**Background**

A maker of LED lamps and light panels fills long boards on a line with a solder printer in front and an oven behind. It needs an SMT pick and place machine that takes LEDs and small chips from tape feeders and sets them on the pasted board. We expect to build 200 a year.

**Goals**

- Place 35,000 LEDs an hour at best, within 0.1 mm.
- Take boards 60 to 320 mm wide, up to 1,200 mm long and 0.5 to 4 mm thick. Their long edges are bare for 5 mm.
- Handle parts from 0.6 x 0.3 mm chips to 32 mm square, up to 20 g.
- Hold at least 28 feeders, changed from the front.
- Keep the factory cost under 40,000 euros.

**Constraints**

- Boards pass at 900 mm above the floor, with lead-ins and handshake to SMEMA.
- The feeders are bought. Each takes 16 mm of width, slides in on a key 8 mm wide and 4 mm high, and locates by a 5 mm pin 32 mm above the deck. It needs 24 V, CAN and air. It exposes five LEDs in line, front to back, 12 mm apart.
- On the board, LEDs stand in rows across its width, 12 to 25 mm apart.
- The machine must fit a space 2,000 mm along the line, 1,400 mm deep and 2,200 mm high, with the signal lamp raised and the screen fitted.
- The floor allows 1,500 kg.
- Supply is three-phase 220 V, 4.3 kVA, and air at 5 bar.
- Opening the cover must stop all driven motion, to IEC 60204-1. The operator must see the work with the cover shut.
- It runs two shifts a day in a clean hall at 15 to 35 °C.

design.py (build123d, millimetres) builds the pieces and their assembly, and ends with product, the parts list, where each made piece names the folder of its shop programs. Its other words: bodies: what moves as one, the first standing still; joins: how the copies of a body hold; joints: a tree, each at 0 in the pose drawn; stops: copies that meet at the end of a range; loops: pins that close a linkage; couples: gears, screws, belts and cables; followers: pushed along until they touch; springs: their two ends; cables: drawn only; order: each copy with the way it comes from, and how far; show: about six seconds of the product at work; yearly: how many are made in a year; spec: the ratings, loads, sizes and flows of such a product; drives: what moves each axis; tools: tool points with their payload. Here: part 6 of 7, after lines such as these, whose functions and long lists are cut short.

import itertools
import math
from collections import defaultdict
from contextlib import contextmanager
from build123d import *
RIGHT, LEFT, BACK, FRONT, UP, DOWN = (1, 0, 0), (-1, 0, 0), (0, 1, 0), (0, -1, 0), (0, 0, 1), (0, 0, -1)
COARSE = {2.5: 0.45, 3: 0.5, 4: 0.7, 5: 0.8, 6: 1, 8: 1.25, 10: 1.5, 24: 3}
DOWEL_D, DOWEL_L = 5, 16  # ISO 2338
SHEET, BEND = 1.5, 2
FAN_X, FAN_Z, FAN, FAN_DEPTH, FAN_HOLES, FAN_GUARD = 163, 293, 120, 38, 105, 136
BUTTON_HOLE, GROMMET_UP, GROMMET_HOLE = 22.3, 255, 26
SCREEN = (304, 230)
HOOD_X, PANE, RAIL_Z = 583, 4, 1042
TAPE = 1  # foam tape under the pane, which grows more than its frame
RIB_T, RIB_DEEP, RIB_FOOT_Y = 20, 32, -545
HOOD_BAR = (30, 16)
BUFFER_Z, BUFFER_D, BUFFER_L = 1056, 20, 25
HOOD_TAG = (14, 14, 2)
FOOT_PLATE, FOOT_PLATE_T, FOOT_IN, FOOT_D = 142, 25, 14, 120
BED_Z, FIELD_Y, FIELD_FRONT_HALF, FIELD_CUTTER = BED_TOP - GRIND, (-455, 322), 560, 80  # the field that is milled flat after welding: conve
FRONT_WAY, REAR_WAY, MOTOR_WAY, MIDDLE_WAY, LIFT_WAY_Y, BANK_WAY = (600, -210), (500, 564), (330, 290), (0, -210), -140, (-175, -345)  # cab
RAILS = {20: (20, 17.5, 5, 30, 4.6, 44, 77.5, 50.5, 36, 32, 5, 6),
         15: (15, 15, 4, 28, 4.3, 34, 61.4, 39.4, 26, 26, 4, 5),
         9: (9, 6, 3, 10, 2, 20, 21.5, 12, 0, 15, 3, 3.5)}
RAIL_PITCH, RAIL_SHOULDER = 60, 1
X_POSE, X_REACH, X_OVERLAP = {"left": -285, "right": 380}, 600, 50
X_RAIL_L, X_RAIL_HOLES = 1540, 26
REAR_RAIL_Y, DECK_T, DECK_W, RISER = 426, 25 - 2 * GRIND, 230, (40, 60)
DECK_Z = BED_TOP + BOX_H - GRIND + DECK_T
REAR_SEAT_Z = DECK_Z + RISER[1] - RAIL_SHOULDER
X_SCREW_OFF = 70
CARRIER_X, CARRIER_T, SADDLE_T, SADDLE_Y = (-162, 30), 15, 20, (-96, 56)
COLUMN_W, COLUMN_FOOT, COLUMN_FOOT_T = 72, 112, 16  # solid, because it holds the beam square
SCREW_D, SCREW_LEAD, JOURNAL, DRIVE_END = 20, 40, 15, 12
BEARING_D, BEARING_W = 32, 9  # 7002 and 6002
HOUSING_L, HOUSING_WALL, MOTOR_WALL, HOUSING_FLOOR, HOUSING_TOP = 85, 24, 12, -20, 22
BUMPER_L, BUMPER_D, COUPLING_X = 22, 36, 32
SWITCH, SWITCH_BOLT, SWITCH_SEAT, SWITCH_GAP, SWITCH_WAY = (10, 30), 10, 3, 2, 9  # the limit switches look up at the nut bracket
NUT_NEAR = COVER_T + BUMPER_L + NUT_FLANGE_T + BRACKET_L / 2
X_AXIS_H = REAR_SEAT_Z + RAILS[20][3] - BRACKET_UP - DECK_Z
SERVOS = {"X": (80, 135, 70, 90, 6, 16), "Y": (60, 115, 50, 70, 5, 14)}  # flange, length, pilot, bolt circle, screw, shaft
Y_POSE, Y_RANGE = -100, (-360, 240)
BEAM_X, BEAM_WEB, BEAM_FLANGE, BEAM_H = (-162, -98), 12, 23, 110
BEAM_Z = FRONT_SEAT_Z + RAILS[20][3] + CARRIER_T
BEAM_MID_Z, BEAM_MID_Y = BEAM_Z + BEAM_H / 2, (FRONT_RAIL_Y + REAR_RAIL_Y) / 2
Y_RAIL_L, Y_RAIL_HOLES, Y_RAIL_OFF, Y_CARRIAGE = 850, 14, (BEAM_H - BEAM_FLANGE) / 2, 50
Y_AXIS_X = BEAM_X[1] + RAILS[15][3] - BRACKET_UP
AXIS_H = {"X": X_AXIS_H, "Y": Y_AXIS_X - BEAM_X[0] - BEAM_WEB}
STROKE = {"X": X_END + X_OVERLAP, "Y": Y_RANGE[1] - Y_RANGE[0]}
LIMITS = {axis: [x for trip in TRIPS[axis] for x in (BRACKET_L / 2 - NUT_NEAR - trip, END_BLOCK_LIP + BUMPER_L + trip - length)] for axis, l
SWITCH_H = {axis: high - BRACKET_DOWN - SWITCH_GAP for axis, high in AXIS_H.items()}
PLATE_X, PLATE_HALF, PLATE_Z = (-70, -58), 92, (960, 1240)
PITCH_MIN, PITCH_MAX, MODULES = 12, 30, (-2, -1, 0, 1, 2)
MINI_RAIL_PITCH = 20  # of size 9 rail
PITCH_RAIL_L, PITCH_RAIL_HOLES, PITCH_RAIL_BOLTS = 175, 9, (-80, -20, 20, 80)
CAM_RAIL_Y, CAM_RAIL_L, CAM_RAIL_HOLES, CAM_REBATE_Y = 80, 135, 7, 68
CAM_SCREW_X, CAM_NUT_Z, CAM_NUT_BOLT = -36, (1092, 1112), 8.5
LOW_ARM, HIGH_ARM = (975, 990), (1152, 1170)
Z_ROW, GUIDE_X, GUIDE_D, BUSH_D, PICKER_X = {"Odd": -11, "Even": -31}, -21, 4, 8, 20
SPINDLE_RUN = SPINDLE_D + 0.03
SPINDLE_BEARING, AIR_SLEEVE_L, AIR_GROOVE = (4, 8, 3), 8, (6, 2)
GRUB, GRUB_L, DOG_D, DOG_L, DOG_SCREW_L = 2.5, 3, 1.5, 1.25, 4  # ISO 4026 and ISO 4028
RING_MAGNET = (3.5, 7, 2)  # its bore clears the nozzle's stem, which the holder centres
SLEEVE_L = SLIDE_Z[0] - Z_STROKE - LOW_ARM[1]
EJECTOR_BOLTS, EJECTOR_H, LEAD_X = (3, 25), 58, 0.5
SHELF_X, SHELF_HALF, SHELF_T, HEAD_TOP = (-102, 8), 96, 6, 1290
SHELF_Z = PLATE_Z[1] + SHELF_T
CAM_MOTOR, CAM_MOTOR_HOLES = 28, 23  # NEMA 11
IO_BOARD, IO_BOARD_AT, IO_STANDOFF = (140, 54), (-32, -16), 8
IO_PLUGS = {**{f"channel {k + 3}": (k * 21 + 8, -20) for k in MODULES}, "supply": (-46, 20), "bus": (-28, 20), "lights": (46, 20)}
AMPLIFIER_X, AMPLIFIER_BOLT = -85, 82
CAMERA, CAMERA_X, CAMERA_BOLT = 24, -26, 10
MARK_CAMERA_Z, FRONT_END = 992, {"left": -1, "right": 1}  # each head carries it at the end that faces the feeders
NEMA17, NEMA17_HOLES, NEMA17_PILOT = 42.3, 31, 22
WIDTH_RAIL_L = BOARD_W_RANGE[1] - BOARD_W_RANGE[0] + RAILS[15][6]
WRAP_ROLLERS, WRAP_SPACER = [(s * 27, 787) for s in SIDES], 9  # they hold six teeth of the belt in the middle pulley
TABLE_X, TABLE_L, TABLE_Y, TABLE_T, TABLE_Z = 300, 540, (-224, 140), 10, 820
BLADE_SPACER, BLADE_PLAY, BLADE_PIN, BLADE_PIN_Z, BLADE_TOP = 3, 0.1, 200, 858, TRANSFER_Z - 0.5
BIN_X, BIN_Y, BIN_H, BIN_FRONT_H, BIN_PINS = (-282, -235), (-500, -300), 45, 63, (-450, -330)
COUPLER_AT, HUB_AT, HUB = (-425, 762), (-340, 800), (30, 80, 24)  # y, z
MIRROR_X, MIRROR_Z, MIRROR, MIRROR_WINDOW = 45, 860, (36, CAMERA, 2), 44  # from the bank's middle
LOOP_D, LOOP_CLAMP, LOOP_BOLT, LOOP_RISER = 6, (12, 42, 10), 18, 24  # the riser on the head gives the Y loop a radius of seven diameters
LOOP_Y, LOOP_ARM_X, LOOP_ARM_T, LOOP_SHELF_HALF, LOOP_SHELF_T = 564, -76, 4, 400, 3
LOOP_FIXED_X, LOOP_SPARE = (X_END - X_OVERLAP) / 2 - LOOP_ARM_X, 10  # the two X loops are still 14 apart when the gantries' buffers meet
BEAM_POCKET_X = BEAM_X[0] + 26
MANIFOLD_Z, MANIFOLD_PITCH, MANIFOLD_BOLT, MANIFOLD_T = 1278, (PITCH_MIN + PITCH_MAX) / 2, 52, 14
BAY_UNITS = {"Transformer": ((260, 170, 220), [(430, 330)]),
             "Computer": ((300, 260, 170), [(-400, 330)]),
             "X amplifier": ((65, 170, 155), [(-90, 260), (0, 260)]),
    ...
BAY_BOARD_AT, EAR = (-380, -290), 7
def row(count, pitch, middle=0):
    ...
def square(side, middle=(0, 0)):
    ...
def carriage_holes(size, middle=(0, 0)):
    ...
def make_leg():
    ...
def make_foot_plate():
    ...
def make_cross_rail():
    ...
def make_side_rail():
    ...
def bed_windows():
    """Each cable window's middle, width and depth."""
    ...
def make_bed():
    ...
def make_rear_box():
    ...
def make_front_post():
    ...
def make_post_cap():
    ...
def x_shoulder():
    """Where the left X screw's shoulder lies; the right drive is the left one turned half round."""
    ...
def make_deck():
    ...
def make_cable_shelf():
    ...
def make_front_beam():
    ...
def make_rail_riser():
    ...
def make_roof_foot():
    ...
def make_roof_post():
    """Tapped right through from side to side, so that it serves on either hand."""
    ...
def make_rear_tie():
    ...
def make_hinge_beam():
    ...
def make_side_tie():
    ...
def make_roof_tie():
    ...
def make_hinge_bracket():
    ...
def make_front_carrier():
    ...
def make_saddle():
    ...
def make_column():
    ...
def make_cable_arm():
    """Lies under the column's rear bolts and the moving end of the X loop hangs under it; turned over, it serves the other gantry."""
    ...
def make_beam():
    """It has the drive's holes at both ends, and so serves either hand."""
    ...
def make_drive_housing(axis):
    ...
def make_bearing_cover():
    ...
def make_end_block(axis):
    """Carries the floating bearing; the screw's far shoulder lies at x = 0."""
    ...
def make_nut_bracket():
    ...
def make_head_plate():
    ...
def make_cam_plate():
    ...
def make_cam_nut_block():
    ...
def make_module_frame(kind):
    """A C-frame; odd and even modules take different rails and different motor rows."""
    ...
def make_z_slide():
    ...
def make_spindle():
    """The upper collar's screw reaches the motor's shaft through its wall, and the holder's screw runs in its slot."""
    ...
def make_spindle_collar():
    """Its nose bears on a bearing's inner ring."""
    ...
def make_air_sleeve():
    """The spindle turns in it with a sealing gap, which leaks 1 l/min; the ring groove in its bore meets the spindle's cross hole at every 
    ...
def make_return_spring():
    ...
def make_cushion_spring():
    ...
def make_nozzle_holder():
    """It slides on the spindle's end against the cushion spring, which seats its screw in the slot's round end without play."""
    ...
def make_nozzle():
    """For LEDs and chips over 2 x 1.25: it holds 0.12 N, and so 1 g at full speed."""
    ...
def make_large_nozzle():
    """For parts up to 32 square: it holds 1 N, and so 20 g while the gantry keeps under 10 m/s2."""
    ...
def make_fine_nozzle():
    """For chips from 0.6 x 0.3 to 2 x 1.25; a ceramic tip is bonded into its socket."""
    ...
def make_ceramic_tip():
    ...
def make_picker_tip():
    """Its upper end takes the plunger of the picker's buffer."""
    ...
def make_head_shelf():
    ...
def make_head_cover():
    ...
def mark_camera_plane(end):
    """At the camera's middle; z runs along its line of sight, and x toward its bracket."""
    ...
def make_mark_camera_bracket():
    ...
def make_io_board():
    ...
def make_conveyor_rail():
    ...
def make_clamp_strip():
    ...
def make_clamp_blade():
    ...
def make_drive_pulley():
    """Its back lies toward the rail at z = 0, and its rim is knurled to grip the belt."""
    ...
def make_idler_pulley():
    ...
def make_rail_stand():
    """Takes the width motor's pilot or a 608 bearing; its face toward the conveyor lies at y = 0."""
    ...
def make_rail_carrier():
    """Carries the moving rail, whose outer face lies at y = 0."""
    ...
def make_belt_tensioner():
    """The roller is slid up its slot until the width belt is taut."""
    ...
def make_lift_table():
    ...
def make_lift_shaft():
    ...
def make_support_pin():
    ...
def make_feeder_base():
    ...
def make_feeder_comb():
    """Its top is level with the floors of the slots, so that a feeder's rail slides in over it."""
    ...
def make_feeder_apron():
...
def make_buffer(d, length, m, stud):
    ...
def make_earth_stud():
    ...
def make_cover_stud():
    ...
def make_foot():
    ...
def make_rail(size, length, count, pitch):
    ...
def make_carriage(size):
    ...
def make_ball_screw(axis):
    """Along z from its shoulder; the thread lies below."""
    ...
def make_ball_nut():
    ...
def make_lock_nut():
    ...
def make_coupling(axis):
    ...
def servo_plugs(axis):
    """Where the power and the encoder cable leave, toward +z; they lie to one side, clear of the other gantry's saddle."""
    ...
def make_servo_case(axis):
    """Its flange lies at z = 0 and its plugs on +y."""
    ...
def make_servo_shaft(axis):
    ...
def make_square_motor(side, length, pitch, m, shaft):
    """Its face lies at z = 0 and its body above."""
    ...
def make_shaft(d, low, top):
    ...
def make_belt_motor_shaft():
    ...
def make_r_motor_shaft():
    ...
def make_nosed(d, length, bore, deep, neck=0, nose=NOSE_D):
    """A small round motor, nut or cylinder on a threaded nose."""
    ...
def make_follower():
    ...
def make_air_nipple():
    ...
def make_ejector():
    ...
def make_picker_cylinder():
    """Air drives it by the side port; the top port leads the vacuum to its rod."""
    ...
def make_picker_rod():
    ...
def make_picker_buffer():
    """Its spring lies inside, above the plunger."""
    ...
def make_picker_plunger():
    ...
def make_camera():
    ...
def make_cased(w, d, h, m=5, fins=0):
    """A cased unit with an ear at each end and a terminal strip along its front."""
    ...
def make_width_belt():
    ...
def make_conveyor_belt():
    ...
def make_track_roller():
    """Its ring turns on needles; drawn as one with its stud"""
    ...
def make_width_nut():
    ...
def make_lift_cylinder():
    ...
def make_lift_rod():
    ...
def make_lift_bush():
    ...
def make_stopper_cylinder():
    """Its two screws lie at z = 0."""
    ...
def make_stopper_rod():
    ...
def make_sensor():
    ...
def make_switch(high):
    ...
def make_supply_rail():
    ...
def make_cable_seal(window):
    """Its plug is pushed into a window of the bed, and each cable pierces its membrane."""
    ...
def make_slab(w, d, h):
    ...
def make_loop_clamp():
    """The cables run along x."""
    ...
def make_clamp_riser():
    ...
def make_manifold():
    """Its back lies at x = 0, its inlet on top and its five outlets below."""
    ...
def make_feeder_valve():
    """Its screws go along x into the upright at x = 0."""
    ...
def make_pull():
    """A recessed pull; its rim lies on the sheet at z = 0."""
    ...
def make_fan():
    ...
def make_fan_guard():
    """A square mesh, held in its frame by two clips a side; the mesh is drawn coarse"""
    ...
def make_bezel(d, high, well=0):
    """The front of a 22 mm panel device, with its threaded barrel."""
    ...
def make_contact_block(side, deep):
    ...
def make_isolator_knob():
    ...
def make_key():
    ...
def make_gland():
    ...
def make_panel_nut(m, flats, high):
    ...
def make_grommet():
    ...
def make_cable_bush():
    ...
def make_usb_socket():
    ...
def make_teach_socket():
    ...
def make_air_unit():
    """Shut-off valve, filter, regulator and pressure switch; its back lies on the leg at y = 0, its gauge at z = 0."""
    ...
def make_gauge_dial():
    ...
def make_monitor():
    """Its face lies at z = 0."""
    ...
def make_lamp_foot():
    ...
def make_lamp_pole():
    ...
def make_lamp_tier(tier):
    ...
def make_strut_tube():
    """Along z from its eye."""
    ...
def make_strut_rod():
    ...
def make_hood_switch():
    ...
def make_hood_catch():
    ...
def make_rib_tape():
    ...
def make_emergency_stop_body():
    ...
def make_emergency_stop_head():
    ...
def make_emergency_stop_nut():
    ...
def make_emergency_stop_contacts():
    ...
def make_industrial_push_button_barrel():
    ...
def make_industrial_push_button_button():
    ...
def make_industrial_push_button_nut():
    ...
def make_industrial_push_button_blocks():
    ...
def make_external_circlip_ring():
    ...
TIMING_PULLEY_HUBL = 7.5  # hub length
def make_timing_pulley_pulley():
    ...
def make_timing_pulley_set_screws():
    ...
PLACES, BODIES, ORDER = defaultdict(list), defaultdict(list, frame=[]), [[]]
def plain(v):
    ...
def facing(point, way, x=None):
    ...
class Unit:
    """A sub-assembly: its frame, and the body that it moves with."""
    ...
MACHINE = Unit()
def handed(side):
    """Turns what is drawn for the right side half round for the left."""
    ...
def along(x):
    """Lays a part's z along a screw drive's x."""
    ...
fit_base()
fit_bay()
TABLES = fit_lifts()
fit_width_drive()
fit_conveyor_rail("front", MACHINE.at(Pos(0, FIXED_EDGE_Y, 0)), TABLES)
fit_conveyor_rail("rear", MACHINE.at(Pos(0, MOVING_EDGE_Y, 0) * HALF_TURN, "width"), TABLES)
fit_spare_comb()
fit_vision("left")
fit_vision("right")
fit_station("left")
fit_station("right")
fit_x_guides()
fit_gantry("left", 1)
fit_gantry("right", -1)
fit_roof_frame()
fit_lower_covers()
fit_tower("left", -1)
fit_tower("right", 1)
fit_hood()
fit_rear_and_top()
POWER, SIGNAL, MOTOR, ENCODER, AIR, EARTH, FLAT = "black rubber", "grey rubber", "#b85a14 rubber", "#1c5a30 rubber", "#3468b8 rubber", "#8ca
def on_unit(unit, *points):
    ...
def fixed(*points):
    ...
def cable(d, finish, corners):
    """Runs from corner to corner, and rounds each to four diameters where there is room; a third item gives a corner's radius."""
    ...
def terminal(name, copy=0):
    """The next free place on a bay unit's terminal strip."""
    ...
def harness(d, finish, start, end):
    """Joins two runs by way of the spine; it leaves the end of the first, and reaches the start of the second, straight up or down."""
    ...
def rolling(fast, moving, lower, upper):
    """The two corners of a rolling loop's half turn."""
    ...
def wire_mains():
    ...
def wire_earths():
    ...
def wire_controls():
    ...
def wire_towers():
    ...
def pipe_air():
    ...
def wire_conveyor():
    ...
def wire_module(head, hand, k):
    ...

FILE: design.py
def wire_head(head, hand):
    amplifier, level = AMPLIFIER_X + 13, SHELF_Z + 24
    for finish, z in ((MOTOR, level), (ENCODER, level + 6)):
        cable(4, finish, on_unit(head, (amplifier, CAM_RAIL_Y - 9, z), (CAM_SCREW_X - CAM_MOTOR / 2, CAM_RAIL_Y - 9, z)))
    for name in ("supply", "bus"):
        x, y = IO_BOARD_AT[0] - IO_PLUGS[name][1], IO_BOARD_AT[1] + IO_PLUGS[name][0]
        cable(3, SIGNAL, on_unit(head, (amplifier, y, level + 2), (x, y, level + 2), (x, y, SHELF_Z + IO_STANDOFF + 1.6)))
    s = FRONT_END[hand]
    y, plane = s * (PLATE_HALF - CAMERA / 2), mark_camera_plane(s)
    plug, light = (plane.origin + Vector(CAMERA / 2, 0, 0) + plane.z_dir * down for down in (-10, -4))
    cable(3, SIGNAL, on_unit(head, (amplifier, s * 62, level + 4), (-20, s * 62, level + 4), (LEAD_X, y, level + 4), (LEAD_X, y, 1024), (LEAD_X, plug.Y, plug.Z), tuple(plug)))
    lights = (IO_BOARD_AT[0] - IO_PLUGS["lights"][1], IO_BOARD_AT[1] + IO_PLUGS["lights"][0] + 2 * s)
    cable(2, POWER, on_unit(head, (*lights, SHELF_Z + IO_STANDOFF + 1.6), (*lights, level + 10), (-20, s * 58, level + 10), (LEAD_X, y - 4 * s, level + 10),
                            (LEAD_X, y - 4 * s, 1020), (LEAD_X, light.Y, light.Z), tuple(light)))
    for k in MODULES:
        wire_module(head, hand, k)


def wire_limits(d, axis):
    """The switches join the encoder cable at its plug; those of Y leave through the beam's web."""
    (y, z, x), base = servo_plugs(axis)[1], -AXIS_H[axis]
    plug, turn = (HOUSING_L + x, y, z), HOUSING_L + x + 14
    for k, at in enumerate(LIMITS[axis]):
        lane, level = (SERVOS[axis][0] / 2 + 2 + 3 * (k % 2), base + 1.7 + 3 * (k // 2)) if axis == "X" else (5 * k, base - BEAM_WEB - 1.7)
        if axis == "X":
            start = on_unit(d, (at, SWITCH[1] / 2, level), (at, lane, level))
        else:
            start = [(*corner, 9) for corner in on_unit(d, (at - 2.5, 0, base), (at - 2.5, 0, level), (at + 30, lane, level))]
        cable(3, SIGNAL, start + on_unit(d, (turn, lane, level), (turn, y, z), plug))

def wire_gantry(hand, s):
    """s is 1 for the left gantry."""
    x, copy, r = X_POSE[hand], int(s < 0), LOOP_D / 2
    gantry, head = Unit(Pos(x, 0, 0), f"{hand} x"), Unit(Pos(x, Y_POSE, 0) * handed(s), f"{hand} y")
    x_drive = MACHINE.at(Pos(s * x_shoulder(), REAR_RAIL_Y - s * X_SCREW_OFF, DECK_Z + X_AXIS_H) * handed(s))
    y_drive = Unit(facing((x + s * Y_AXIS_X, Y_RANGE[1] + NUT_NEAR, BEAM_MID_Z), (s, 0, 0), BACK), gantry.body)
    x_motor, y_motor = x_drive.at(along(HOUSING_L)), y_drive.at(along(HOUSING_L))
    wire_limits(x_drive, "X")
    wire_limits(y_drive, "Y")
    (px, py, pz), saddle = y_motor.point(servo_plugs("Y")[1]), REAR_SEAT_Z + RAILS[20][3] + SADDLE_T
    cable(3, SIGNAL, on_unit(gantry, (-s * SWITCH[0] / 2, REAR_RAIL_Y, saddle + 4), (px - x, REAR_RAIL_Y, saddle + 4), (px - x, REAR_RAIL_Y, BEAM_Z - 20), (px - x, py + 14, BEAM_Z - 20), (px - x, py + 14, pz), (px - x, py, pz)))
    for k, (finish, plug) in enumerate(zip((MOTOR, ENCODER), servo_plugs("X"))):
        px, py, pz = x_motor.point(plug)
        turn, floor, lane = s * (MOTOR_WAY[0] - 28 + 14 * k), DECK_Z + 4, py + (6, -14)[k]  # either side of a deck bolt
        way = [(turn, MOTOR_WAY[1], floor), (turn, py, floor)] if s > 0 else [(-REAR_WAY[0] - 10 * k, LOOP_Y + 8, floor), (-REAR_WAY[0] - 10 * k, lane, floor), (turn, lane, floor)]
        harness(7, finish, terminal("X amplifier", copy), fixed(*way, (turn, py, pz), (px, py, pz)))
    lower, upper = DECK_Z + LOOP_SHELF_T + r, saddle + COLUMN_FOOT_T - r
    x_bend = (x + s * (LOOP_ARM_X - LOOP_FIXED_X)) / 2 + s * (STROKE["X"] / 4 + LOOP_SPARE + (upper - lower) / 2)
    beam_top, head_top = BEAM_Z + BEAM_H + r, HEAD_TOP + LOOP_RISER + r
    y_bend = (Y_POSE + BEAM_MID_Y) / 2 - STROKE["Y"] / 4 - 30 - (head_top - beam_top) / 2
    plugs = sorted(zip(servo_plugs("Y"), (MOTOR, ENCODER)), key=lambda plug: y_motor.point(plug[0])[2])
    sources = [*[(finish, terminal("Y amplifier", copy)) for _, finish in plugs], (POWER, terminal("Fuse block")), (SIGNAL, terminal("Computer")), (AIR, terminal("Valve manifold"))]
    inlet = (SHELF_X[1] + SHEET + MANIFOLD_T / 2, 0, MANIFOLD_Z + 10)
    for k, ((finish, source), y) in enumerate(zip(sources, row(5, LOOP_D, LOOP_Y))):
        rise = s * (LOOP_ARM_X - 30 - LOOP_D * max(k - 2, 0))
        run = fixed((-s * (REAR_WAY[0] - 30), y, lower), (-s * LOOP_FIXED_X, y, lower)) + rolling(MACHINE, gantry, (x_bend, y, lower), (x_bend - x, y, upper)) + on_unit(gantry, (s * LOOP_ARM_X, y, upper), (rise, y, upper))
        if k < 2:
            px, py, pz = y_motor.point(plugs[k][0])
            run += on_unit(gantry, (px - x, y, pz), (px - x, py, pz))
        else:
            lane = BEAM_POCKET_X + LOOP_D * (3 - k)
            run += on_unit(gantry, (rise, y, beam_top), (rise, REAR_RAIL_Y + 70, beam_top), (s * lane, REAR_RAIL_Y - 40, beam_top), (s * lane, BEAM_MID_Y, beam_top))
            run += rolling(gantry, head, (s * lane, y_bend, beam_top), (lane, s * (y_bend - Y_POSE), head_top)) + on_unit(head, (lane, 0, head_top))
            end = s * (34 + 12 * k)
            run += on_unit(head, (lane, s * 20, head_top), (lane, end, SHELF_Z + 18), (AMPLIFIER_X - 13, end, SHELF_Z + 18)) if k < 4 else on_unit(head, (lane, s * 60, head_top), (inlet[0], 0, inlet[2] + 26), inlet)
        harness(LOOP_D, finish, source, run)
    wire_head(head, hand)


wire_mains()
wire_earths()
wire_gantry("left", 1)
wire_gantry("right", -1)
wire_towers()
wire_conveyor()
wire_controls()
pipe_air()


# ======== Assembly

def copies(name, piece):
    return [place * piece for place in PLACES[name]]


if __name__ == "__main__":
    assembly = Compound(children=[
        *copies("Bed", make_bed()),  # Bed
        *copies("Leg", make_leg()),  # Leg
        *copies("Cross rail", make_cross_rail()),  # Cross rail
        *copies("Side rail", make_side_rail()),  # Side rail
        *copies("Foot plate", make_foot_plate()),  # Foot plate
        *copies("Rear box", make_rear_box()),  # Rear box
        *copies("Front post", make_front_post()),  # Front post
        *copies("Post cap", make_post_cap()),  # Post cap
        *copies("Nut M24", make_nut(24)),  # Nut M24
        *copies("Levelling foot", make_foot()),  # Levelling foot
        *copies("Tray", make_tray()),  # Tray
        *copies("Transformer", make_cased(*BAY_UNITS["Transformer"][0])),  # Transformer
        *copies("Cap screw M5x8", make_cap_screw(5, 8)),  # Cap screw M5x8
        *copies("Computer", make_cased(*BAY_UNITS["Computer"][0], fins=8)),  # Computer
        *copies("X amplifier", make_cased(*BAY_UNITS["X amplifier"][0], fins=10)),  # X amplifier
        *copies("Y amplifier", make_cased(*BAY_UNITS["Y amplifier"][0], fins=10)),  # Y amplifier
        *copies("Power supply 24 V", make_cased(*BAY_UNITS["Power supply 24 V"][0], fins=10)),  # Power supply 24 V
        *copies("Power supply 48 V", make_cased(*BAY_UNITS["Power supply 48 V"][0], fins=10)),  # Power supply 48 V
        *copies("Stepper driver", make_cased(*BAY_UNITS["Stepper driver"][0], fins=5)),  # Stepper driver
        *copies("Circuit breaker", make_cased(*BAY_UNITS["Circuit breaker"][0])),  # Circuit breaker
        *copies("Control breaker", make_cased(*BAY_UNITS["Control breaker"][0])),  # Control breaker
        *copies("Fuse block", make_cased(*BAY_UNITS["Fuse block"][0])),  # Fuse block
        *copies("Drive breaker", make_cased(*BAY_UNITS["Drive breaker"][0])),  # Drive breaker
        *copies("Drive fuses", make_cased(*BAY_UNITS["Drive fuses"][0])),  # Drive fuses
        *copies("Dump valve", make_cased(*BAY_UNITS["Dump valve"][0])),  # Dump valve
        *copies("Earth bar", make_cased(*BAY_UNITS["Earth bar"][0])),  # Earth bar
        *copies("Mains filter", make_cased(*BAY_UNITS["Mains filter"][0])),  # Mains filter
        *copies("Contactor", make_cased(*BAY_UNITS["Contactor"][0])),  # Contactor
        *copies("Safety relay", make_cased(*BAY_UNITS["Safety relay"][0])),  # Safety relay
        *copies("Feeder relay", make_cased(*BAY_UNITS["Feeder relay"][0])),  # Feeder relay
        *copies("Valve manifold", make_cased(*BAY_UNITS["Valve manifold"][0])),  # Valve manifold
        *copies("Standoff M3x8", make_standoff(3, 8, 5)),  # Standoff M3x8
        *copies("IO board", make_io_board()),  # IO board
        *copies("Button screw M3x6", make_button_screw(3, 6)),  # Button screw M3x6
        *copies("Earth stud", make_earth_stud()),  # Earth stud
        *copies("Left front seal", make_cable_seal("Left front")),  # Left front seal
        *copies("Right front seal", make_cable_seal("Right front")),  # Right front seal
        *copies("Left rear seal", make_cable_seal("Left rear")),  # Left rear seal
        *copies("Right rear seal", make_cable_seal("Right rear")),  # Right rear seal
        *copies("Left lift seal", make_cable_seal("Left lift")),  # Left lift seal
        *copies("Right lift seal", make_cable_seal("Right lift")),  # Right lift seal
        *copies("Left bank seal", make_cable_seal("Left bank")),  # Left bank seal
        *copies("Right bank seal", make_cable_seal("Right bank")),  # Right bank seal
        *copies("Motor seal", make_cable_seal("Motor")),  # Motor seal
        *copies("Middle seal", make_cable_seal("Middle")),  # Middle seal
        *copies("Inlet gland", make_gland()),  # Inlet gland
        *copies("Gland nut", make_panel_nut(20, 24, 5)),  # Gland nut
        *copies("Line socket", make_teach_socket()),  # Line socket
        *copies("Line socket nut", make_panel_nut(12, 15, 3)),  # Line socket nut
        *copies("Button screw M6x12", make_button_screw(6, 12)),  # Button screw M6x12
        *copies("Air service unit", make_air_unit()),  # Air service unit
        *copies("Gauge dial", make_gauge_dial()),  # Gauge dial
        *copies("Lift cylinder", make_lift_cylinder()),  # Lift cylinder
        *copies("Lift rod", make_lift_rod()),  # Lift rod
        *copies("Cap screw M5x70", make_cap_screw(5, 70)),  # Cap screw M5x70
        *copies("Lift bush", make_lift_bush()),  # Lift bush
        *copies("Cap screw M5x20", make_cap_screw(5, 20)),  # Cap screw M5x20
        *copies("Lift table", make_lift_table()),  # Lift table
        *copies("Lift shaft", make_lift_shaft()),  # Lift shaft
        *copies("Countersunk screw M8x25", make_countersunk_screw(8, 25)),  # Countersunk screw M8x25
        *copies("Support pin", make_support_pin()),  # Support pin
        *copies("Pin magnet", make_disc(10, 3)),  # Pin magnet
        *copies("Width rail", make_rail(15, WIDTH_RAIL_L, 6, RAIL_PITCH)),  # Width rail
        *copies("Cap screw M4x20", make_cap_screw(4, 20)),  # Cap screw M4x20
        *copies("Width carriage", make_carriage(15)),  # Width carriage
        *copies("Buffer", make_buffer(BUFFER_D, BUFFER_L, 6, 12)),  # Buffer
        *copies("Dowel", make_dowel()),  # Dowel
        *copies("Rail stand", make_rail_stand()),  # Rail stand
        *copies("Width motor", make_square_motor(NEMA17, 60, NEMA17_HOLES, 3, 8)),  # Width motor
        *copies("Width motor screw", make_shaft(7.96, -512, 50)),  # Width motor screw
        *copies("Cap screw M3x16", make_cap_screw(3, 16)),  # Cap screw M3x16
        *copies("Rail carrier", make_rail_carrier()),  # Rail carrier
        *copies("Width motor nut", make_width_nut()),  # Width motor nut
        *copies("Cap screw M3x12", make_cap_screw(3, 12)),  # Cap screw M3x12
        *copies("Width bearing outer ring", make_outer_ring(8, 22, 7)),  # Width bearing outer ring
        *copies("Width bearing inner ring", make_inner_ring(8, 22, 7)),  # Width bearing inner ring
        *copies("Timing pulley", make_timing_pulley_pulley()),  # Timing pulley
        *copies("Pulley set screws", make_timing_pulley_set_screws()),  # Pulley set screws
        *copies("Cap screw M6x25", make_cap_screw(6, 25)),  # Cap screw M6x25
        *copies("Cap screw M4x16", make_cap_screw(4, 16)),  # Cap screw M4x16
        *copies("Lead screw", make_shaft(7.96, -512, 0)),  # Lead screw
        *copies("Lead nut", make_width_nut()),  # Lead nut
        *copies("Roller spacer", make_ring(6.1, 11, WRAP_SPACER)),  # Roller spacer
        *copies("Width belt", make_width_belt()),  # Width belt
        *copies("Belt tensioner", make_belt_tensioner()),  # Belt tensioner
        *copies("Track roller", make_track_roller()),  # Track roller
        *copies("Nut M6", make_nut(6)),  # Nut M6
        *copies("Cap screw M5x12", make_cap_screw(5, 12)),  # Cap screw M5x12
        *copies("Conveyor rail", make_conveyor_rail()),  # Conveyor rail
        *copies("Belt motor", make_square_motor(NEMA17, 40, NEMA17_HOLES, 3, 5)),  # Belt motor
        *copies("Belt motor shaft", make_belt_motor_shaft()),  # Belt motor shaft
        *copies("Drive pulley", make_drive_pulley()),  # Drive pulley
        *copies("Set screw M3x6", make_set_screw(3, 6)),  # Set screw M3x6
        *copies("Idler pulley", make_idler_pulley()),  # Idler pulley
        *copies("Shoulder screw 6x10", make_shoulder_screw(6, 10)),  # Shoulder screw 6x10
        *copies("Conveyor belt", make_conveyor_belt()),  # Conveyor belt
        *copies("Blade spacer", make_ring(6.1, 10, BLADE_SPACER)),  # Blade spacer
        *copies("Clamp blade", make_clamp_blade()),  # Clamp blade
        *copies("Shoulder screw 6x4.6", make_shoulder_screw(6, BLADE_SPACER + SHEET + BLADE_PLAY)),  # Shoulder screw 6x4.6
        *copies("Clamp strip", make_clamp_strip()),  # Clamp strip
        *copies("Button screw M3x8", make_button_screw(3, 8)),  # Button screw M3x8
        *copies("Board sensor", make_sensor()),  # Board sensor
        *copies("Cap screw M3x20", make_cap_screw(3, 20)),  # Cap screw M3x20
        *copies("Stopper spacer", make_ring(3.2, 6, 7)),  # Stopper spacer
        *copies("Stopper cylinder", make_stopper_cylinder()),  # Stopper cylinder
        *copies("Stopper rod", make_stopper_rod()),  # Stopper rod
        *copies("Cap screw M3x35", make_cap_screw(3, 35)),  # Cap screw M3x35
        *copies("Standoff M6x60", make_standoff(6, 60, 10)),  # Standoff M6x60
        *copies("Spare comb", make_spare_comb()),  # Spare comb
        *copies("Feeder base", make_feeder_base()),  # Feeder base
        *copies("Feeder comb", make_feeder_comb()),  # Feeder comb
        *copies("Cap screw M4x50", make_cap_screw(4, 50)),  # Cap screw M4x50
        *copies("Feeder apron", make_feeder_apron()),  # Feeder apron
        *copies("Button screw M4x10", make_button_screw(4, 10)),  # Button screw M4x10
        *copies("Feeder back plate", make_feeder_back_plate()),  # Feeder back plate
        *copies("Feeder supply rail", make_supply_rail()),  # Feeder supply rail
        *copies("Left tape guard", make_tape_guard("left")),  # Left tape guard
        *copies("Button screw M8x12", make_button_screw(8, 12)),  # Button screw M8x12
        *copies("Station upright", make_station_upright()),  # Station upright
        *copies("Feeder air valve", make_feeder_valve()),  # Feeder air valve
        *copies("Cap screw M4x25", make_cap_screw(4, 25)),  # Cap screw M4x25
        *copies("Feeder hub", make_cased(*HUB, 4)),  # Feeder hub
        *copies("Cap screw M4x12", make_cap_screw(4, 12)),  # Cap screw M4x12
        *copies("Station shelf", make_station_shelf()),  # Station shelf
        *copies("Reject bin", make_reject_bin()),  # Reject bin
        *copies("Bin front", make_bin_end(BIN_FRONT_H)),  # Bin front
        *copies("Bin end", make_bin_end(BIN_H)),  # Bin end
        *copies("Mirror holder", make_mirror_holder()),  # Mirror holder
        *copies("Mirror", make_slab(*MIRROR)),  # Mirror
        *copies("Countersunk screw M3x10", make_countersunk_screw(3, 10)),  # Countersunk screw M3x10
        *copies("Standoff M4x65", make_standoff(4, 65, 8)),  # Standoff M4x65
        *copies("Nozzle changer", make_nozzle_changer()),  # Nozzle changer
        *copies("Large nozzle", make_large_nozzle()),  # Large nozzle
        *copies("Fine nozzle", make_fine_nozzle()),  # Fine nozzle
        *copies("Ceramic tip", make_ceramic_tip()),  # Ceramic tip
        *copies("Changer plate", make_changer_plate()),  # Changer plate
        *copies("Cap screw M6x60", make_cap_screw(6, 60)),  # Cap screw M6x60
        *copies("Right tape guard", make_tape_guard("right")),  # Right tape guard
        *copies("Deck", make_deck()),  # Deck
        *copies("Cable shelf", make_cable_shelf()),  # Cable shelf
        *copies("Button screw M4x12", make_button_screw(4, 12)),  # Button screw M4x12
        *copies("Loop clamp", make_loop_clamp()),  # Loop clamp
        *copies("Deck washer", make_ring(8.4, 24, 2)),  # Deck washer
        *copies("Cap screw M8x35", make_cap_screw(8, 35)),  # Cap screw M8x35
        *copies("Rail riser", make_rail_riser()),  # Rail riser
        *copies("Cap screw M8x60", make_cap_screw(8, 60)),  # Cap screw M8x60
        *copies("Front beam", make_front_beam()),  # Front beam
        *copies("Cap screw M8x50", make_cap_screw(8, 50)),  # Cap screw M8x50
        *copies("X rail", make_rail(20, X_RAIL_L, X_RAIL_HOLES, RAIL_PITCH)),  # X rail
        *copies("X carriage", make_carriage(20)),  # X carriage
        *copies("X limit switch", make_switch(SWITCH_H["X"])),  # X limit switch
        *copies("Y limit switch", make_switch(SWITCH_H["Y"])),  # Y limit switch
        *copies("Gantry sensor", make_switch(SWITCH_H["X"])),  # Gantry sensor
        *copies("X ball screw", make_ball_screw("X")),  # X ball screw
        *copies("X ball nut", make_ball_nut()),  # X ball nut
        *copies("Nut bracket", make_nut_bracket()),  # Nut bracket
        *copies("X drive housing", make_drive_housing("X")),  # X drive housing
        *copies("Fixed bearing outer ring", make_outer_ring(JOURNAL, BEARING_D, BEARING_W)),  # Fixed bearing outer ring
        *copies("Fixed bearing inner ring", make_inner_ring(JOURNAL, BEARING_D, BEARING_W)),  # Fixed bearing inner ring
        *copies("Bearing cover", make_bearing_cover()),  # Bearing cover
        *copies("Bumper", make_ring(22, BUMPER_D, BUMPER_L)),  # Bumper
        *copies("Lock nut", make_lock_nut()),  # Lock nut
        *copies("X coupling", make_coupling("X")),  # X coupling
        *copies("X end block", make_end_block("X")),  # X end block
        *copies("Floating bearing outer ring", make_outer_ring(JOURNAL, BEARING_D, BEARING_W)),  # Floating bearing outer ring
        *copies("Floating bearing inner ring", make_inner_ring(JOURNAL, BEARING_D, BEARING_W)),  # Floating bearing inner ring
        *copies("Circlip", make_external_circlip_ring()),  # Circlip
        *copies("Cap screw M5x35", make_cap_screw(5, 35)),  # Cap screw M5x35
        *copies("Cap screw M5x65", make_cap_screw(5, 65)),  # Cap screw M5x65
        *copies("X motor", make_servo_case("X")),  # X motor
        *copies("X motor shaft", make_servo_shaft("X")),  # X motor shaft
        *copies("Cap screw M6x20", make_cap_screw(6, 20)),  # Cap screw M6x20
        *copies("Front carrier", make_front_carrier()),  # Front carrier
        *copies("Saddle", make_saddle()),  # Saddle
        *copies("Cap screw M5x16", make_cap_screw(5, 16)),  # Cap screw M5x16
        *copies("Column", make_column()),  # Column
        *copies("Cable arm", make_cable_arm()),  # Cable arm
        *copies("Beam", make_beam()),  # Beam
        *copies("Y ball screw", make_ball_screw("Y")),  # Y ball screw
        *copies("Y ball nut", make_ball_nut()),  # Y ball nut
        *copies("Y drive housing", make_drive_housing("Y")),  # Y drive housing
        *copies("Y coupling", make_coupling("Y")),  # Y coupling
        *copies("Y end block", make_end_block("Y")),  # Y end block
        *copies("Cap screw M5x50", make_cap_screw(5, 50)),  # Cap screw M5x50
        *copies("Y rail", make_rail(15, Y_RAIL_L, Y_RAIL_HOLES, RAIL_PITCH)),  # Y rail
        *copies("Y carriage", make_carriage(15)),  # Y carriage
        *copies("Head plate", make_head_plate()),  # Head plate
        *copies("Cam rail", make_rail(9, CAM_RAIL_L, CAM_RAIL_HOLES, MINI_RAIL_PITCH)),  # Cam rail
        *copies("Cam carriage", make_carriage(9)),  # Cam carriage
        *copies("Cap screw M3x8", make_cap_screw(3, 8)),  # Cap screw M3x8
        *copies("Pitch rail", make_rail(9, PITCH_RAIL_L, PITCH_RAIL_HOLES, MINI_RAIL_PITCH)),  # Pitch rail
        *copies("Pitch carriage", make_carriage(9)),  # Pitch carriage
        *copies("Cam plate", make_cam_plate()),  # Cam plate
        *copies("Cam nut block", make_cam_nut_block()),  # Cam nut block
        *copies("Cap screw M3x25", make_cap_screw(3, 25)),  # Cap screw M3x25
        *copies("Pitch nut", make_nosed(13, 14, 6.06, 20, nose=10)),  # Pitch nut
        *copies("Odd module frame", make_module_frame("Odd")),  # Odd module frame
        *copies("Cam follower", make_follower()),  # Cam follower
        *copies("Spindle bush", make_ring(SPINDLE_RUN, BUSH_D, 12)),  # Spindle bush
        *copies("Button screw M3x10", make_button_screw(3, 10)),  # Button screw M3x10
        *copies("Stop sleeve", make_ring(GUIDE_D, 7.5, SLEEVE_L)),  # Stop sleeve
        *copies("Return spring", make_return_spring()),  # Return spring
        *copies("Z slide", make_z_slide()),  # Z slide
        *copies("Ball bush", make_ring(GUIDE_D + 0.02, BUSH_D, 12)),  # Ball bush
        *copies("Spindle bearing outer ring", make_outer_ring(*SPINDLE_BEARING)),  # Spindle bearing outer ring
        *copies("Spindle bearing inner ring", make_inner_ring(*SPINDLE_BEARING)),  # Spindle bearing inner ring
        *copies("Air sleeve", make_air_sleeve()),  # Air sleeve
        *copies("Air nipple", make_air_nipple()),  # Air nipple
        *copies("Z nut", make_nosed(9, 12, 4.06, 18)),  # Z nut
        *copies("R motor", make_nosed(10, 48, 2.02, 46)),  # R motor
        *copies("R motor shaft", make_r_motor_shaft()),  # R motor shaft
        *copies("Guide rod", make_disc(GUIDE_D, HIGH_ARM[1] - LOW_ARM[0])),  # Guide rod
        *copies("Z motor", make_nosed(16, 56, 4.06, 50, neck=2)),  # Z motor
        *copies("Z screw", make_shaft(4, -110, 42)),  # Z screw
        *copies("Spindle", make_spindle()),  # Spindle
        *copies("Spindle collar", make_spindle_collar()),  # Spindle collar
        *copies("Dog screw", make_dog_screw()),  # Dog screw
        *copies("Set screw M2.5x3", make_set_screw(GRUB, GRUB_L)),  # Set screw M2.5x3
        *copies("Cushion spring", make_cushion_spring()),  # Cushion spring
        *copies("Nozzle holder", make_nozzle_holder()),  # Nozzle holder
        *copies("Ring magnet", make_ring(*RING_MAGNET)),  # Ring magnet
        *copies("Nozzle", make_nozzle()),  # Nozzle
        *copies("Picker cylinder", make_picker_cylinder()),  # Picker cylinder
        *copies("Picker rod", make_picker_rod()),  # Picker rod
        *copies("Picker buffer", make_picker_buffer()),  # Picker buffer
        *copies("Picker plunger", make_picker_plunger()),  # Picker plunger
        *copies("Picker tip", make_picker_tip()),  # Picker tip
        *copies("Vacuum ejector", make_ejector()),  # Vacuum ejector
        *copies("Cap screw M2.5x10", make_cap_screw(2.5, 10)),  # Cap screw M2.5x10
        *copies("Even module frame", make_module_frame("Even")),  # Even module frame
        *copies("Mark camera bracket", make_mark_camera_bracket()),  # Mark camera bracket
        *copies("Mark camera", make_camera()),  # Mark camera
        *copies("Part camera bracket", make_part_camera_bracket()),  # Part camera bracket
        *copies("Part camera", make_camera()),  # Part camera
        *copies("Head shelf", make_head_shelf()),  # Head shelf
        *copies("Pitch motor", make_square_motor(CAM_MOTOR, 40, CAM_MOTOR_HOLES, 2.5, 6)),  # Pitch motor
        *copies("Pitch screw", make_shaft(6, -146, 32)),  # Pitch screw
        *copies("Head amplifier", make_cased(26, 2 * (AMPLIFIER_BOLT - EAR), 34, 4, 9)),  # Head amplifier
        *copies("Button screw M4x8", make_button_screw(4, 8)),  # Button screw M4x8
        *copies("Head cover", make_head_cover()),  # Head cover
        *copies("Air manifold", make_manifold()),  # Air manifold
        *copies("Nut M3", make_nut(3)),  # Nut M3
        *copies("Clamp riser", make_clamp_riser()),  # Clamp riser
        *copies("Cap screw M3x40", make_cap_screw(3, 40)),  # Cap screw M3x40
        *copies("Cap screw M8x25", make_cap_screw(8, 25)),  # Cap screw M8x25
        *copies("Y motor", make_servo_case("Y")),  # Y motor
        *copies("Y motor shaft", make_servo_shaft("Y")),  # Y motor shaft
        *copies("Rear tie", make_rear_tie()),  # Rear tie
        *copies("Side tie", make_side_tie()),  # Side tie
        *copies("Roof tie", make_roof_tie()),  # Roof tie
        *copies("Hinge beam", make_hinge_beam()),  # Hinge beam
        *copies("Hinge bracket", make_hinge_bracket()),  # Hinge bracket
        *copies("Roof post", make_roof_post()),  # Roof post
        *copies("Roof foot", make_roof_foot()),  # Roof foot
        *copies("Cable bush", make_cable_bush()),  # Cable bush
        *copies("Cap screw M8x20", make_cap_screw(8, 20)),  # Cap screw M8x20
        *copies("Bay panel", make_bay_panel()),  # Bay panel
        *copies("Cover stud", make_cover_stud()),  # Cover stud
        *copies("Fan ledge", make_fan_ledge()),  # Fan ledge
        *copies("Recessed pull", make_pull()),  # Recessed pull
        *copies("Fan", make_fan()),  # Fan
        *copies("Filter mat", make_disc(FAN - 2, 4)),  # Filter mat
        *copies("Fan guard", make_fan_guard()),  # Fan guard
        *copies("Panel washer", make_ring(6.4, 22, 1.6)),  # Panel washer
        *copies("Left pillar", make_left_pillar()),  # Left pillar
        *copies("Rating plate", make_rating_plate()),  # Rating plate
        *copies("Right pillar", make_right_pillar()),  # Right pillar
        *copies("Isolator recess", make_isolator_recess()),  # Isolator recess
        *copies("Isolator plate", make_bezel(76, 5, 62)),  # Isolator plate
        *copies("Isolator knob", make_isolator_knob()),  # Isolator knob
        *copies("Isolator contacts", make_contact_block(52, 40)),  # Isolator contacts
        *copies("Key switch bezel", make_bezel(29, 10, 16)),  # Key switch bezel
        *copies("Key", make_key()),  # Key
        *copies("Key switch contacts", make_contact_block(30, 40)),  # Key switch contacts
        *copies("Side panel", make_side_panel()),  # Side panel
        *copies("Left tower band", make_left_tower_band()),  # Left tower band
        *copies("Tower side", make_tower_side()),  # Tower side
        *copies("Tower cheek", make_tower_cheek()),  # Tower cheek
        *copies("Button screw M5x8", make_button_screw(5, 8)),  # Button screw M5x8
        *copies("Nut M5", make_nut(5)),  # Nut M5
        *copies("Side guard", make_side_guard()),  # Side guard
        *copies("Nut M4", make_nut(4)),  # Nut M4
        *copies("Button screw M5x10", make_button_screw(5, 10)),  # Button screw M5x10
        *copies("Right tower band", make_right_tower_band()),  # Right tower band
        *copies("Port plate", make_port_plate()),  # Port plate
        *copies("USB socket", make_usb_socket()),  # USB socket
        *copies("Teach socket", make_teach_socket()),  # Teach socket
        *copies("Socket nut", make_panel_nut(12, 15, 3)),  # Socket nut
        *copies("Operator panel", make_operator_panel()),  # Operator panel
        *copies("Yellow disc", make_ring(BUTTON_HOLE, 60, 1)),  # Yellow disc
        *copies("Stop button body", make_emergency_stop_body()),  # Stop button body
        *copies("Stop button head", make_emergency_stop_head()),  # Stop button head
        *copies("Stop button nut", make_emergency_stop_nut()),  # Stop button nut
        *copies("Stop button contacts", make_emergency_stop_contacts()),  # Stop button contacts
        *copies("Push button body", make_industrial_push_button_barrel()),  # Push button body
        *copies("Blue button", make_industrial_push_button_button()),  # Blue button
        *copies("Push button nut", make_industrial_push_button_nut()),  # Push button nut
        *copies("Push button contacts", make_industrial_push_button_blocks()),  # Push button contacts
        *copies("Green button", make_industrial_push_button_button()),  # Green button
        *copies("White button", make_industrial_push_button_button()),  # White button
        *copies("Grommet", make_grommet()),  # Grommet
        *copies("Hood switch", make_hood_switch()),  # Hood switch
        *copies("Hood switch tag", make_slab(*HOOD_TAG)),  # Hood switch tag
        *copies("Hood catch", make_hood_catch()),  # Hood catch
        *copies("Hood rib", make_hood_rib()),  # Hood rib
        *copies("Hood bar", make_hood_bar()),  # Hood bar
        *copies("Countersunk screw M4x30", make_countersunk_screw(4, 30)),  # Countersunk screw M4x30
        *copies("Strut lug", make_strut_lug()),  # Strut lug
        *copies("Hood rail", make_hood_rail()),  # Hood rail
        *copies("Hood handle", make_hood_handle()),  # Hood handle
        *copies("Shoulder screw 10x10", make_shoulder_screw(10, 10)),  # Shoulder screw 10x10
        *copies("Gas spring tube", make_strut_tube()),  # Gas spring tube
        *copies("Gas spring rod", make_strut_rod()),  # Gas spring rod
        *copies("Shoulder screw 8x12", make_shoulder_screw(8, 12)),  # Shoulder screw 8x12
        *copies("Rib tape", make_rib_tape()),  # Rib tape
        *copies("Bar tape", make_slab(2 * (HOOD_X - RIB_T), HOOD_BAR[0], TAPE)),  # Bar tape
        *copies("Hood pane", make_hood_pane()),  # Hood pane
        *copies("Rear panel", make_rear_panel()),  # Rear panel
        *copies("Rear door", make_rear_door()),  # Rear door
        *copies("Vent panel", make_vent_panel()),  # Vent panel
        *copies("Roof panel", make_roof_panel()),  # Roof panel
        *copies("Monitor bracket", make_monitor_bracket()),  # Monitor bracket
        *copies("Monitor", make_monitor()),  # Monitor
        *copies("Monitor screen", make_slab(*SCREEN, 2)),  # Monitor screen
        *copies("Lamp foot", make_lamp_foot()),  # Lamp foot
        *copies("Lamp pole", make_lamp_pole()),  # Lamp pole
        *copies("Lamp base", make_lamp_tier("base")),  # Lamp base
        *copies("Lamp green", make_lamp_tier("green")),  # Lamp green
        *copies("Lamp amber", make_lamp_tier("amber")),  # Lamp amber
        *copies("Lamp red", make_lamp_tier("red")),  # Lamp red
        *copies("Lamp cap", make_lamp_tier("cap")),  # Lamp cap
    ])


# ======== Product

STEEL, COVER_STEEL, ALUMINIUM = "mild steel S235", "steel DC01", "aluminium 6061-T6"
CREAM, FRAME_PAINT, BLACK_ANODISED = "#d9d3c2 paint", "#241e1c paint", "#1c1c1e anodised aluminium"
AIR_UNIT = "air filter and regulator G1/4 with lockable venting shut-off valve, gauge 50, 0 to 10 bar, and pressure switch 24 V"
PICKER_BUFFER = "vacuum level compensator M3, non-turning, 4 stroke, inside spring 1.2 to 2 N"


def made(folder, material, finish, **more):
    return {"folder": folder, "material": material, "finish": finish, **more}


def bought(name, material, finish, grams, threads=None, **more):
    return {"bought": name, "material": material, "finish": finish, "grams": grams, **({"threads": threads} if threads else {}), **more}

def male(d, pitch, low, top):
    return [{"male": True, "d": d, "pitch": pitch, "from": [0, 0, top], "to": [0, 0, low]}]


def tapped(d, points, way, deep, pitch=None):
    return [{"male": False, "d": d, "pitch": pitch or COARSE[d], "from": list(p), "to": plain(Vector(p) + Vector(way) * deep)} for p in points]


def carriage_threads(size):
    return tapped(RAILS[size][10], [(*p, RAILS[size][3]) for p in carriage_holes(size)], DOWN, RAILS[size][11])


def motor_threads(pitch, m):
    return tapped(m, [(*p, 0) for p in square(pitch)], UP, 5)


def hub_threads(is_male, deep):
    return [{**thread, "male": is_male} for way in (RIGHT, BACK) for thread in tapped(4, [(4 * way[0], 4 * way[1], TIMING_PULLEY_HUBL / 2)], way, deep)]


def heads(word, value):
    return {f"{hand} {word} {k + 3}": value for hand in X_POSE for k in MODULES}


def over(left, right, y):
    return {"left x": left - X_POSE["left"], "right x": right - X_POSE["right"], "left y": y - Y_POSE, "right y": y - Y_POSE}


def pitch(value):
    return {f"{hand} pitch": value for hand in X_POSE}


product = {
    "name": "SMT pick and place machine, twin-gantry LED mounter",
    "yearly": 200,
    "pieces": {
        "Bed": made("bed", STEEL, FRAME_PAINT),
        "Leg": made("leg", STEEL, FRAME_PAINT),
        "Cross rail": made("cross_rail", STEEL, FRAME_PAINT),
        "Side rail": made("side_rail", STEEL, FRAME_PAINT),
        "Foot plate": made("foot_plate", STEEL, FRAME_PAINT, threads=tapped(24, [(-FOOT_IN, -FOOT_IN, 0)], DOWN, FOOT_PLATE_T)),
        "Rear box": made("rear_box", STEEL, FRAME_PAINT),
        "Front post": made("front_post", STEEL, FRAME_PAINT),
        "Post cap": made("post_cap", STEEL, FRAME_PAINT),
        "Tray": made("tray", STEEL, "zinc steel"),
        "IO board": made("io_board", "FR4", "green plastic"),
        "Lift table": made("lift_table", STEEL, "nickel steel"),
        "Lift shaft": made("lift_shaft", "hardened shaft steel", "ground steel"),
        "Support pin": made("support_pin", ALUMINIUM, "aluminium"),
        "Rail stand": made("rail_stand", ALUMINIUM, BLACK_ANODISED),
        "Rail carrier": made("rail_carrier", ALUMINIUM, BLACK_ANODISED),
        "Belt tensioner": made("belt_tensioner", STEEL, "blackened steel"),
        "Conveyor rail": made("conveyor_rail", ALUMINIUM, "#6c6e5c anodised aluminium"),
        "Drive pulley": made("drive_pulley", ALUMINIUM, "aluminium"),
        "Idler pulley": made("idler_pulley", "acetal (POM)", "white plastic"),
        "Clamp blade": made("clamp_blade", COVER_STEEL, "blackened steel"),
        "Clamp strip": made("clamp_strip", COVER_STEEL, "black paint"),
        "Spare comb": made("spare_comb", ALUMINIUM, "#4a4842 anodised aluminium"),
        "Feeder base": made("feeder_base", ALUMINIUM, "#4a4842 anodised aluminium"),
        "Feeder comb": made("feeder_comb", ALUMINIUM, "#4a4842 anodised aluminium"),
        "Feeder apron": made("feeder_apron", COVER_STEEL, "#9a9a92 paint"),
        "Feeder back plate": made("feeder_back_plate", ALUMINIUM, "#77725c anodised aluminium"),
        "Left tape guard": made("left_tape_guard", COVER_STEEL, "#a5a596 paint"),
        "Station upright": made("station_upright", ALUMINIUM, BLACK_ANODISED),
        "Station shelf": made("station_shelf", ALUMINIUM, BLACK_ANODISED),
        "Reject bin": made("reject_bin", "stainless steel 304", "stainless steel"),
        "Bin front": made("bin_front", "stainless steel 304", "white paint"),
        "Bin end": made("bin_end", "stainless steel 304", "stainless steel"),
        "Mirror holder": made("mirror_holder", ALUMINIUM, BLACK_ANODISED),
        "Nozzle changer": made("nozzle_changer", ALUMINIUM, "#34364a anodised aluminium"),
        "Large nozzle": made("large_nozzle", "stainless steel 420", "stainless steel"),
        "Fine nozzle": made("fine_nozzle", "stainless steel 420", "stainless steel"),
        "Changer plate": made("changer_plate", "stainless steel 304", "#34364a paint"),
        "Right tape guard": made("right_tape_guard", COVER_STEEL, "#a5a596 paint"),
        "Deck": made("deck", STEEL, FRAME_PAINT),
        "Cable shelf": made("cable_shelf", "galvanised steel DX51D", "zinc steel"),
        "Rail riser": made("rail_riser", STEEL, "black paint"),
        "Front beam": made("front_beam", STEEL, "black paint"),
        "Nut bracket": made("nut_bracket", ALUMINIUM, BLACK_ANODISED),
        "X drive housing": made("x_drive_housing", ALUMINIUM, BLACK_ANODISED),
        "Bearing cover": made("bearing_cover", STEEL, "blackened steel"),
        "X end block": made("x_end_block", ALUMINIUM, BLACK_ANODISED),
        "Front carrier": made("front_carrier", ALUMINIUM, BLACK_ANODISED),
        "Saddle": made("saddle", ALUMINIUM, BLACK_ANODISED),
        "Column": made("column", ALUMINIUM, BLACK_ANODISED),
        "Cable arm": made("cable_arm", STEEL, "blackened steel"),
        "Beam": made("beam", ALUMINIUM, BLACK_ANODISED),
        "Y drive housing": made("y_drive_housing", ALUMINIUM, BLACK_ANODISED),
        "Y end block": made("y_end_block", ALUMINIUM, BLACK_ANODISED),
        "Head plate": made("head_plate", ALUMINIUM, BLACK_ANODISED),
        "Cam plate": made("cam_plate", "wear steel 450 HB", "blackened steel"),
        "Cam nut block": made("cam_nut_block", ALUMINIUM, BLACK_ANODISED),
        "Odd module frame": made("odd_module_frame", ALUMINIUM, "#55585c anodised aluminium"),
        "Return spring": made("return_spring", "spring steel", "steel"),
        "Z slide": made("z_slide", ALUMINIUM, "aluminium"),
        "Air sleeve": made("air_sleeve", "brass C360", "brass"),
        "Spindle": made("spindle", "case-hardening steel 16MnCr5", "ground steel"),
        "Spindle collar": made("spindle_collar", "stainless steel 303", "stainless steel"),
        "Cushion spring": made("cushion_spring", "spring steel", "steel"),
        "Nozzle holder": made("nozzle_holder", "stainless steel 303", "stainless steel"),
        "Nozzle": made("nozzle", "stainless steel 420", "stainless steel"),
        "Picker tip": made("picker_tip", "free-cutting steel 11SMnPb30", "blackened steel"),
        "Even module frame": made("even_module_frame", ALUMINIUM, "#55585c anodised aluminium"),
        "Mark camera bracket": made("mark_camera_bracket", STEEL, "blackened steel"),
        "Part camera bracket": made("part_camera_bracket", STEEL, "blackened steel"),
        "Head shelf": made("head_shelf", ALUMINIUM, BLACK_ANODISED),
        "Head cover": made("head_cover", COVER_STEEL, "black paint"),
        "Rear tie": made("rear_tie", STEEL, CREAM),
        "Side tie": made("side_tie", STEEL, CREAM),
        "Roof tie": made("roof_tie", STEEL, CREAM),
        "Hinge beam": made("hinge_beam", STEEL, CREAM),
        "Hinge bracket": made("hinge_bracket", STEEL, CREAM),
        "Roof post": made("roof_post", STEEL, CREAM),
        "Roof foot": made("roof_foot", STEEL, CREAM),
        "Bay panel": made("bay_panel", COVER_STEEL, "#939088 paint"),
        "Fan ledge": made("fan_ledge", COVER_STEEL, "#939088 paint"),
        "Left pillar": made("left_pillar", COVER_STEEL, CREAM),
        "Rating plate": made("rating_plate", COVER_STEEL, "#9a9a92 paint"),
        "Right pillar": made("right_pillar", COVER_STEEL, CREAM),
        "Isolator recess": made("isolator_recess", COVER_STEEL, CREAM),
        "Side panel": made("side_panel", COVER_STEEL, CREAM),
        "Left tower band": made("left_tower_band", COVER_STEEL, CREAM),
        "Tower side": made("tower_side", COVER_STEEL, CREAM),
        "Tower cheek": made("tower_cheek", COVER_STEEL, CREAM),
        "Side guard": made("side_guard", COVER_STEEL, CREAM),
        "Right tower band": made("right_tower_band", COVER_STEEL, CREAM),
        "Port plate": made("port_plate", COVER_STEEL, "#9a9a92 paint"),
        "Operator panel": made("operator_panel", COVER_STEEL, "#9a9a92 paint"),
        "Hood rib": made("hood_rib", "aluminium 5052-H32", BLACK_ANODISED),
        "Hood bar": made("hood_bar", ALUMINIUM, BLACK_ANODISED),
        "Strut lug": made("strut_lug", STEEL, "blackened steel"),
        "Hood rail": made("hood_rail", COVER_STEEL, "#2f4164 paint"),
        "Hood handle": made("hood_handle", ALUMINIUM, "aluminium"),
        "Hood pane": made("hood_pane", "acrylic", "#060606 clear"),
        "Rear panel": made("rear_panel", COVER_STEEL, "#787872 paint"),
        "Rear door": made("rear_door", COVER_STEEL, "#787872 paint"),
        "Vent panel": made("vent_panel", COVER_STEEL, "#787872 paint"),
        "Roof panel": made("roof_panel", COVER_STEEL, CREAM),
        "Monitor bracket": made("monitor_bracket", STEEL, CREAM),
        "Levelling foot": bought("levelling foot M24 x 100, base 120 with non-slip pad, 2000 kg", "steel", "black paint", 1900, male(24, 3, 42, 130)),
        "Transformer": bought("three-phase isolating transformer 220 V 4.3 kVA", "steel", "grey paint", 42000),
        "Computer": bought("industrial computer with motion and vision boards and five CAN channels, 230 V 250 W", "steel", "grey paint", 8000),
        "X amplifier": bought("servo amplifier 220 V 750 W, 4 A, 12 A peak, with quick-stop and slow-down inputs and built-in regenerative resistor", "steel", "grey paint", 1500),
        "Y amplifier": bought("servo amplifier 220 V 400 W, 2.6 A, 8 A peak, with quick-stop input", "steel", "grey paint", 1000),
        "Power supply 24 V": bought("enclosed power supply 24 V 350 W, 14.6 A", "steel", "grey paint", 800),
        "Power supply 48 V": bought("enclosed power supply 48 V 600 W, 12.5 A", "steel", "grey paint", 1100),
        "Stepper driver": bought("closed-loop stepper driver, three axes, 48 V, 3 A each", "PA6", "grey plastic", 450),
        "Circuit breaker": bought("circuit breaker, 3-pole, 16 A", "PA6", "grey plastic", 350),
        "Control breaker": bought("circuit breaker, 2-pole, 6 A", "PA6", "grey plastic", 240),
        "Fuse block": bought("fuse terminal block, twelve ways for 24 V and 48 V, 1 to 6 A", "PA6", "grey plastic", 260),
        "Drive breaker": bought("residual current circuit breaker with overload trip, 3-pole, 10 A, 300 mA type B", "PA6", "grey plastic", 480),
        "Drive fuses": bought("fuse terminal block for five 220 V branches, 4 A and 6 A", "PA6", "grey plastic", 420),
        "Dump valve": bought("two-channel safety exhaust valve G1/4 with soft start, 24 V 2 W, vents when unpowered", "aluminium", "grey paint", 750),
        **{f"{window} seal": bought(f"push-in membrane cable entry for a {w} x {h} window, IP54", "rubber", "black rubber", round(w * h / 250)) for window, (_, _, w, h) in bed_windows().items()},
        "Earth bar": bought("earth bar, sixteen ways", "PA6", "grey plastic", 165),
        "Mains filter": bought("three-phase mains filter 16 A", "steel", "grey paint", 900),
        "Contactor": bought("contactor, 3-pole 18 A, coil 24 V with suppressor", "PA6", "grey plastic", 380),
        "Safety relay": bought("two-channel safety relay 24 V, manual reset, with instant and 0.2 s off-delayed outputs", "PA6", "grey plastic", 220),
        "Feeder relay": bought("two-channel safety contact extension 24 V, with two paths of 6 A at 24 V DC", "PA6", "grey plastic", 300),
        "Valve manifold": bought("manifold of four 3/2 solenoid valves 24 V 1 W with flow controls, and four plain outlets", "PA6", "grey plastic", 500),
        "Standoff M3x8": bought("hexagon standoff M3 x 8, male and female", "steel", "zinc steel", 1.5, male(3, COARSE[3], -5, 0) + tapped(3, [(0, 0, 8)], DOWN, 7)),
        "Earth stud": bought("earth stud M5 with ring terminal, toothed washer and nut", "brass", "nickel", 10, male(5, 0.8, -8, 0)),
        "Inlet gland": bought("cable gland M20 for 12 mm cable or hose", "PA6", "black plastic", 10, male(20, 1.5, -10, 0)),
        "Gland nut": bought("cable gland M20 for 12 mm cable or hose", "PA6", "black plastic", 2, tapped(20, ORIGIN, UP, 5, 1.5)),
        "Line socket": bought("panel socket M12, 8 pins, for the board handshake with the next machine", "brass", "nickel", 10, male(12, 1, -16, 0)),
        "Line socket nut": bought("panel socket M12, 8 pins, for the board handshake with the next machine", "brass", "nickel", 2, tapped(12, ORIGIN, UP, 3, 1)),
        "Air service unit": bought(AIR_UNIT, "aluminium", "black paint", 700),
        "Gauge dial": bought(AIR_UNIT, "aluminium", "white paint", 5),
        "Lift cylinder": bought("compact air cylinder 32 x 25 with long rod, 400 N at 5 bar, with end sensor", "aluminium", "aluminium", 230),
        "Lift rod": bought("compact air cylinder 32 x 25 with long rod, 400 N at 5 bar, with end sensor", "steel", "chrome", 220, tapped(8, [(0, 0, TABLE_Z - TABLE_T - BED_Z)], DOWN, 20)),
        "Lift bush": bought("linear ball bush 20 x 32 x 80, long, flanged", "bearing steel", "ground steel", 260),
        "Pin magnet": {"bought": "MAGNET 10x3"},
        "Width rail": bought("profile rail and carriage 15, standard, 367 long, 11.4 kN", "bearing steel", "ground steel", 530),
        "Width carriage": bought("profile rail and carriage 15, standard, 367 long, 11.4 kN", "bearing steel", "ground steel", 180, carriage_threads(15)),
        "Buffer": bought("rubber buffer 20 x 25, M6 stud", "rubber", "black rubber", 16, male(6, 1, -12, 0)),
        "Dowel": {"bought": f"ISO2338 {DOWEL_D}x{DOWEL_L}"},
        "Width motor": bought("lead screw stepper motor 17 x 48 with encoder, 0.55 N m, Tr8 x 2, 510 long", "steel", "black paint", 420, motor_threads(NEMA17_HOLES, 3)),
        "Width motor screw": bought("lead screw stepper motor 17 x 48 with encoder, 0.55 N m, Tr8 x 2, 510 long", "stainless steel", "stainless steel", 190),
        "Width motor nut": bought("lead screw stepper motor 17 x 48 with encoder, 0.55 N m, Tr8 x 2, 510 long", "brass", "brass", 13),
        "Width bearing outer ring": {"bought": "BEARING 608"},
        "Width bearing inner ring": {"bought": "BEARING 608"},
        "Timing pulley": bought("timing pulley HTD 3M, 24 teeth, 9 mm belt, bore 8", "aluminium 6061", "aluminium", 14.3, hub_threads(False, 4)),
        "Pulley set screws": bought("timing pulley HTD 3M, 24 teeth, 9 mm belt, bore 8", "steel 45H", "black steel", 0.48, hub_threads(True, 3)),
        "Lead screw": bought("lead screw and nut Tr8 x 2, 510 long", "stainless steel", "stainless steel", 175),
        "Lead nut": bought("lead screw and nut Tr8 x 2, 510 long", "brass", "brass", 13),
        "Roller spacer": bought("spacer sleeve 6.1 x 11 x 9", "steel", "zinc steel", 4.5),
        "Width belt": bought("timing belt HTD 3M, 9 wide, endless, 2832 long", "rubber", "black rubber", 62, flexible=True),
        "Track roller": bought("track roller 16 x 11, stud M6", "bearing steel", "ground steel", 18, male(6, 1, -16, -3)),
        "Belt motor": bought("NEMA stepper motor 17, 42 x 40, with encoder, D shaft 5, 0.42 N m", "steel", "black paint", 290, motor_threads(NEMA17_HOLES, 3)),
        "Belt motor shaft": bought("NEMA stepper motor 17, 42 x 40, with encoder, D shaft 5, 0.42 N m", "stainless steel", "ground steel", 9),
        "Shoulder screw 6x10": bought("shoulder screw 6 x 10, M5, 12.9, with thread-locking patch", "alloy steel 12.9", "blackened steel", 6, male(5, COARSE[5], -SHOULDER[6][1], 0)),
        "Conveyor belt": bought("antistatic elastic flat belt 2.5 x 1, endless, 3095 long, 15 N at 7.5 % stretch", "rubber", "green rubber", 11, flexible=True),
        "Blade spacer": bought("ground spacer sleeve 6.1 x 10 x 3", "steel", "blackened steel", 1.2),
        "Shoulder screw 6x4.6": bought("precision shoulder screw 6 x 4.6, M5, 12.9, with thread-locking patch", "alloy steel 12.9", "blackened steel", 5, male(5, COARSE[5], -SHOULDER[6][1], 0)),
        "Board sensor": bought("diffuse photoelectric sensor 24 V", "PBT", "black plastic", 10),
        "Stopper spacer": bought("spacer sleeve 3.2 x 6 x 7", "steel", "zinc steel", 1),
        "Stopper cylinder": bought("compact air cylinder 12 x 10, spring return, 45 N at 5 bar, with end sensor", "aluminium", "aluminium", 40),
        "Stopper rod": bought("compact air cylinder 12 x 10, spring return, 45 N at 5 bar, with end sensor", "steel", "chrome", 11),
        "Standoff M6x60": bought("hexagon standoff M6 x 60, male and female", "steel", "zinc steel", 38, male(6, COARSE[6], -10, 0) + tapped(6, [(0, 0, 60)], DOWN, 14)),
        "Feeder air valve": bought("3/2 solenoid valve 24 V 1 W with fittings and feeder-lift sensor", "PBT", "white plastic", 45),
        "Feeder supply rail": bought("feeder socket rail, sixteen slots at 16 pitch, each with spring contacts for 24 V and CAN and a self-sealing air port", "aluminium", BLACK_ANODISED, 140),
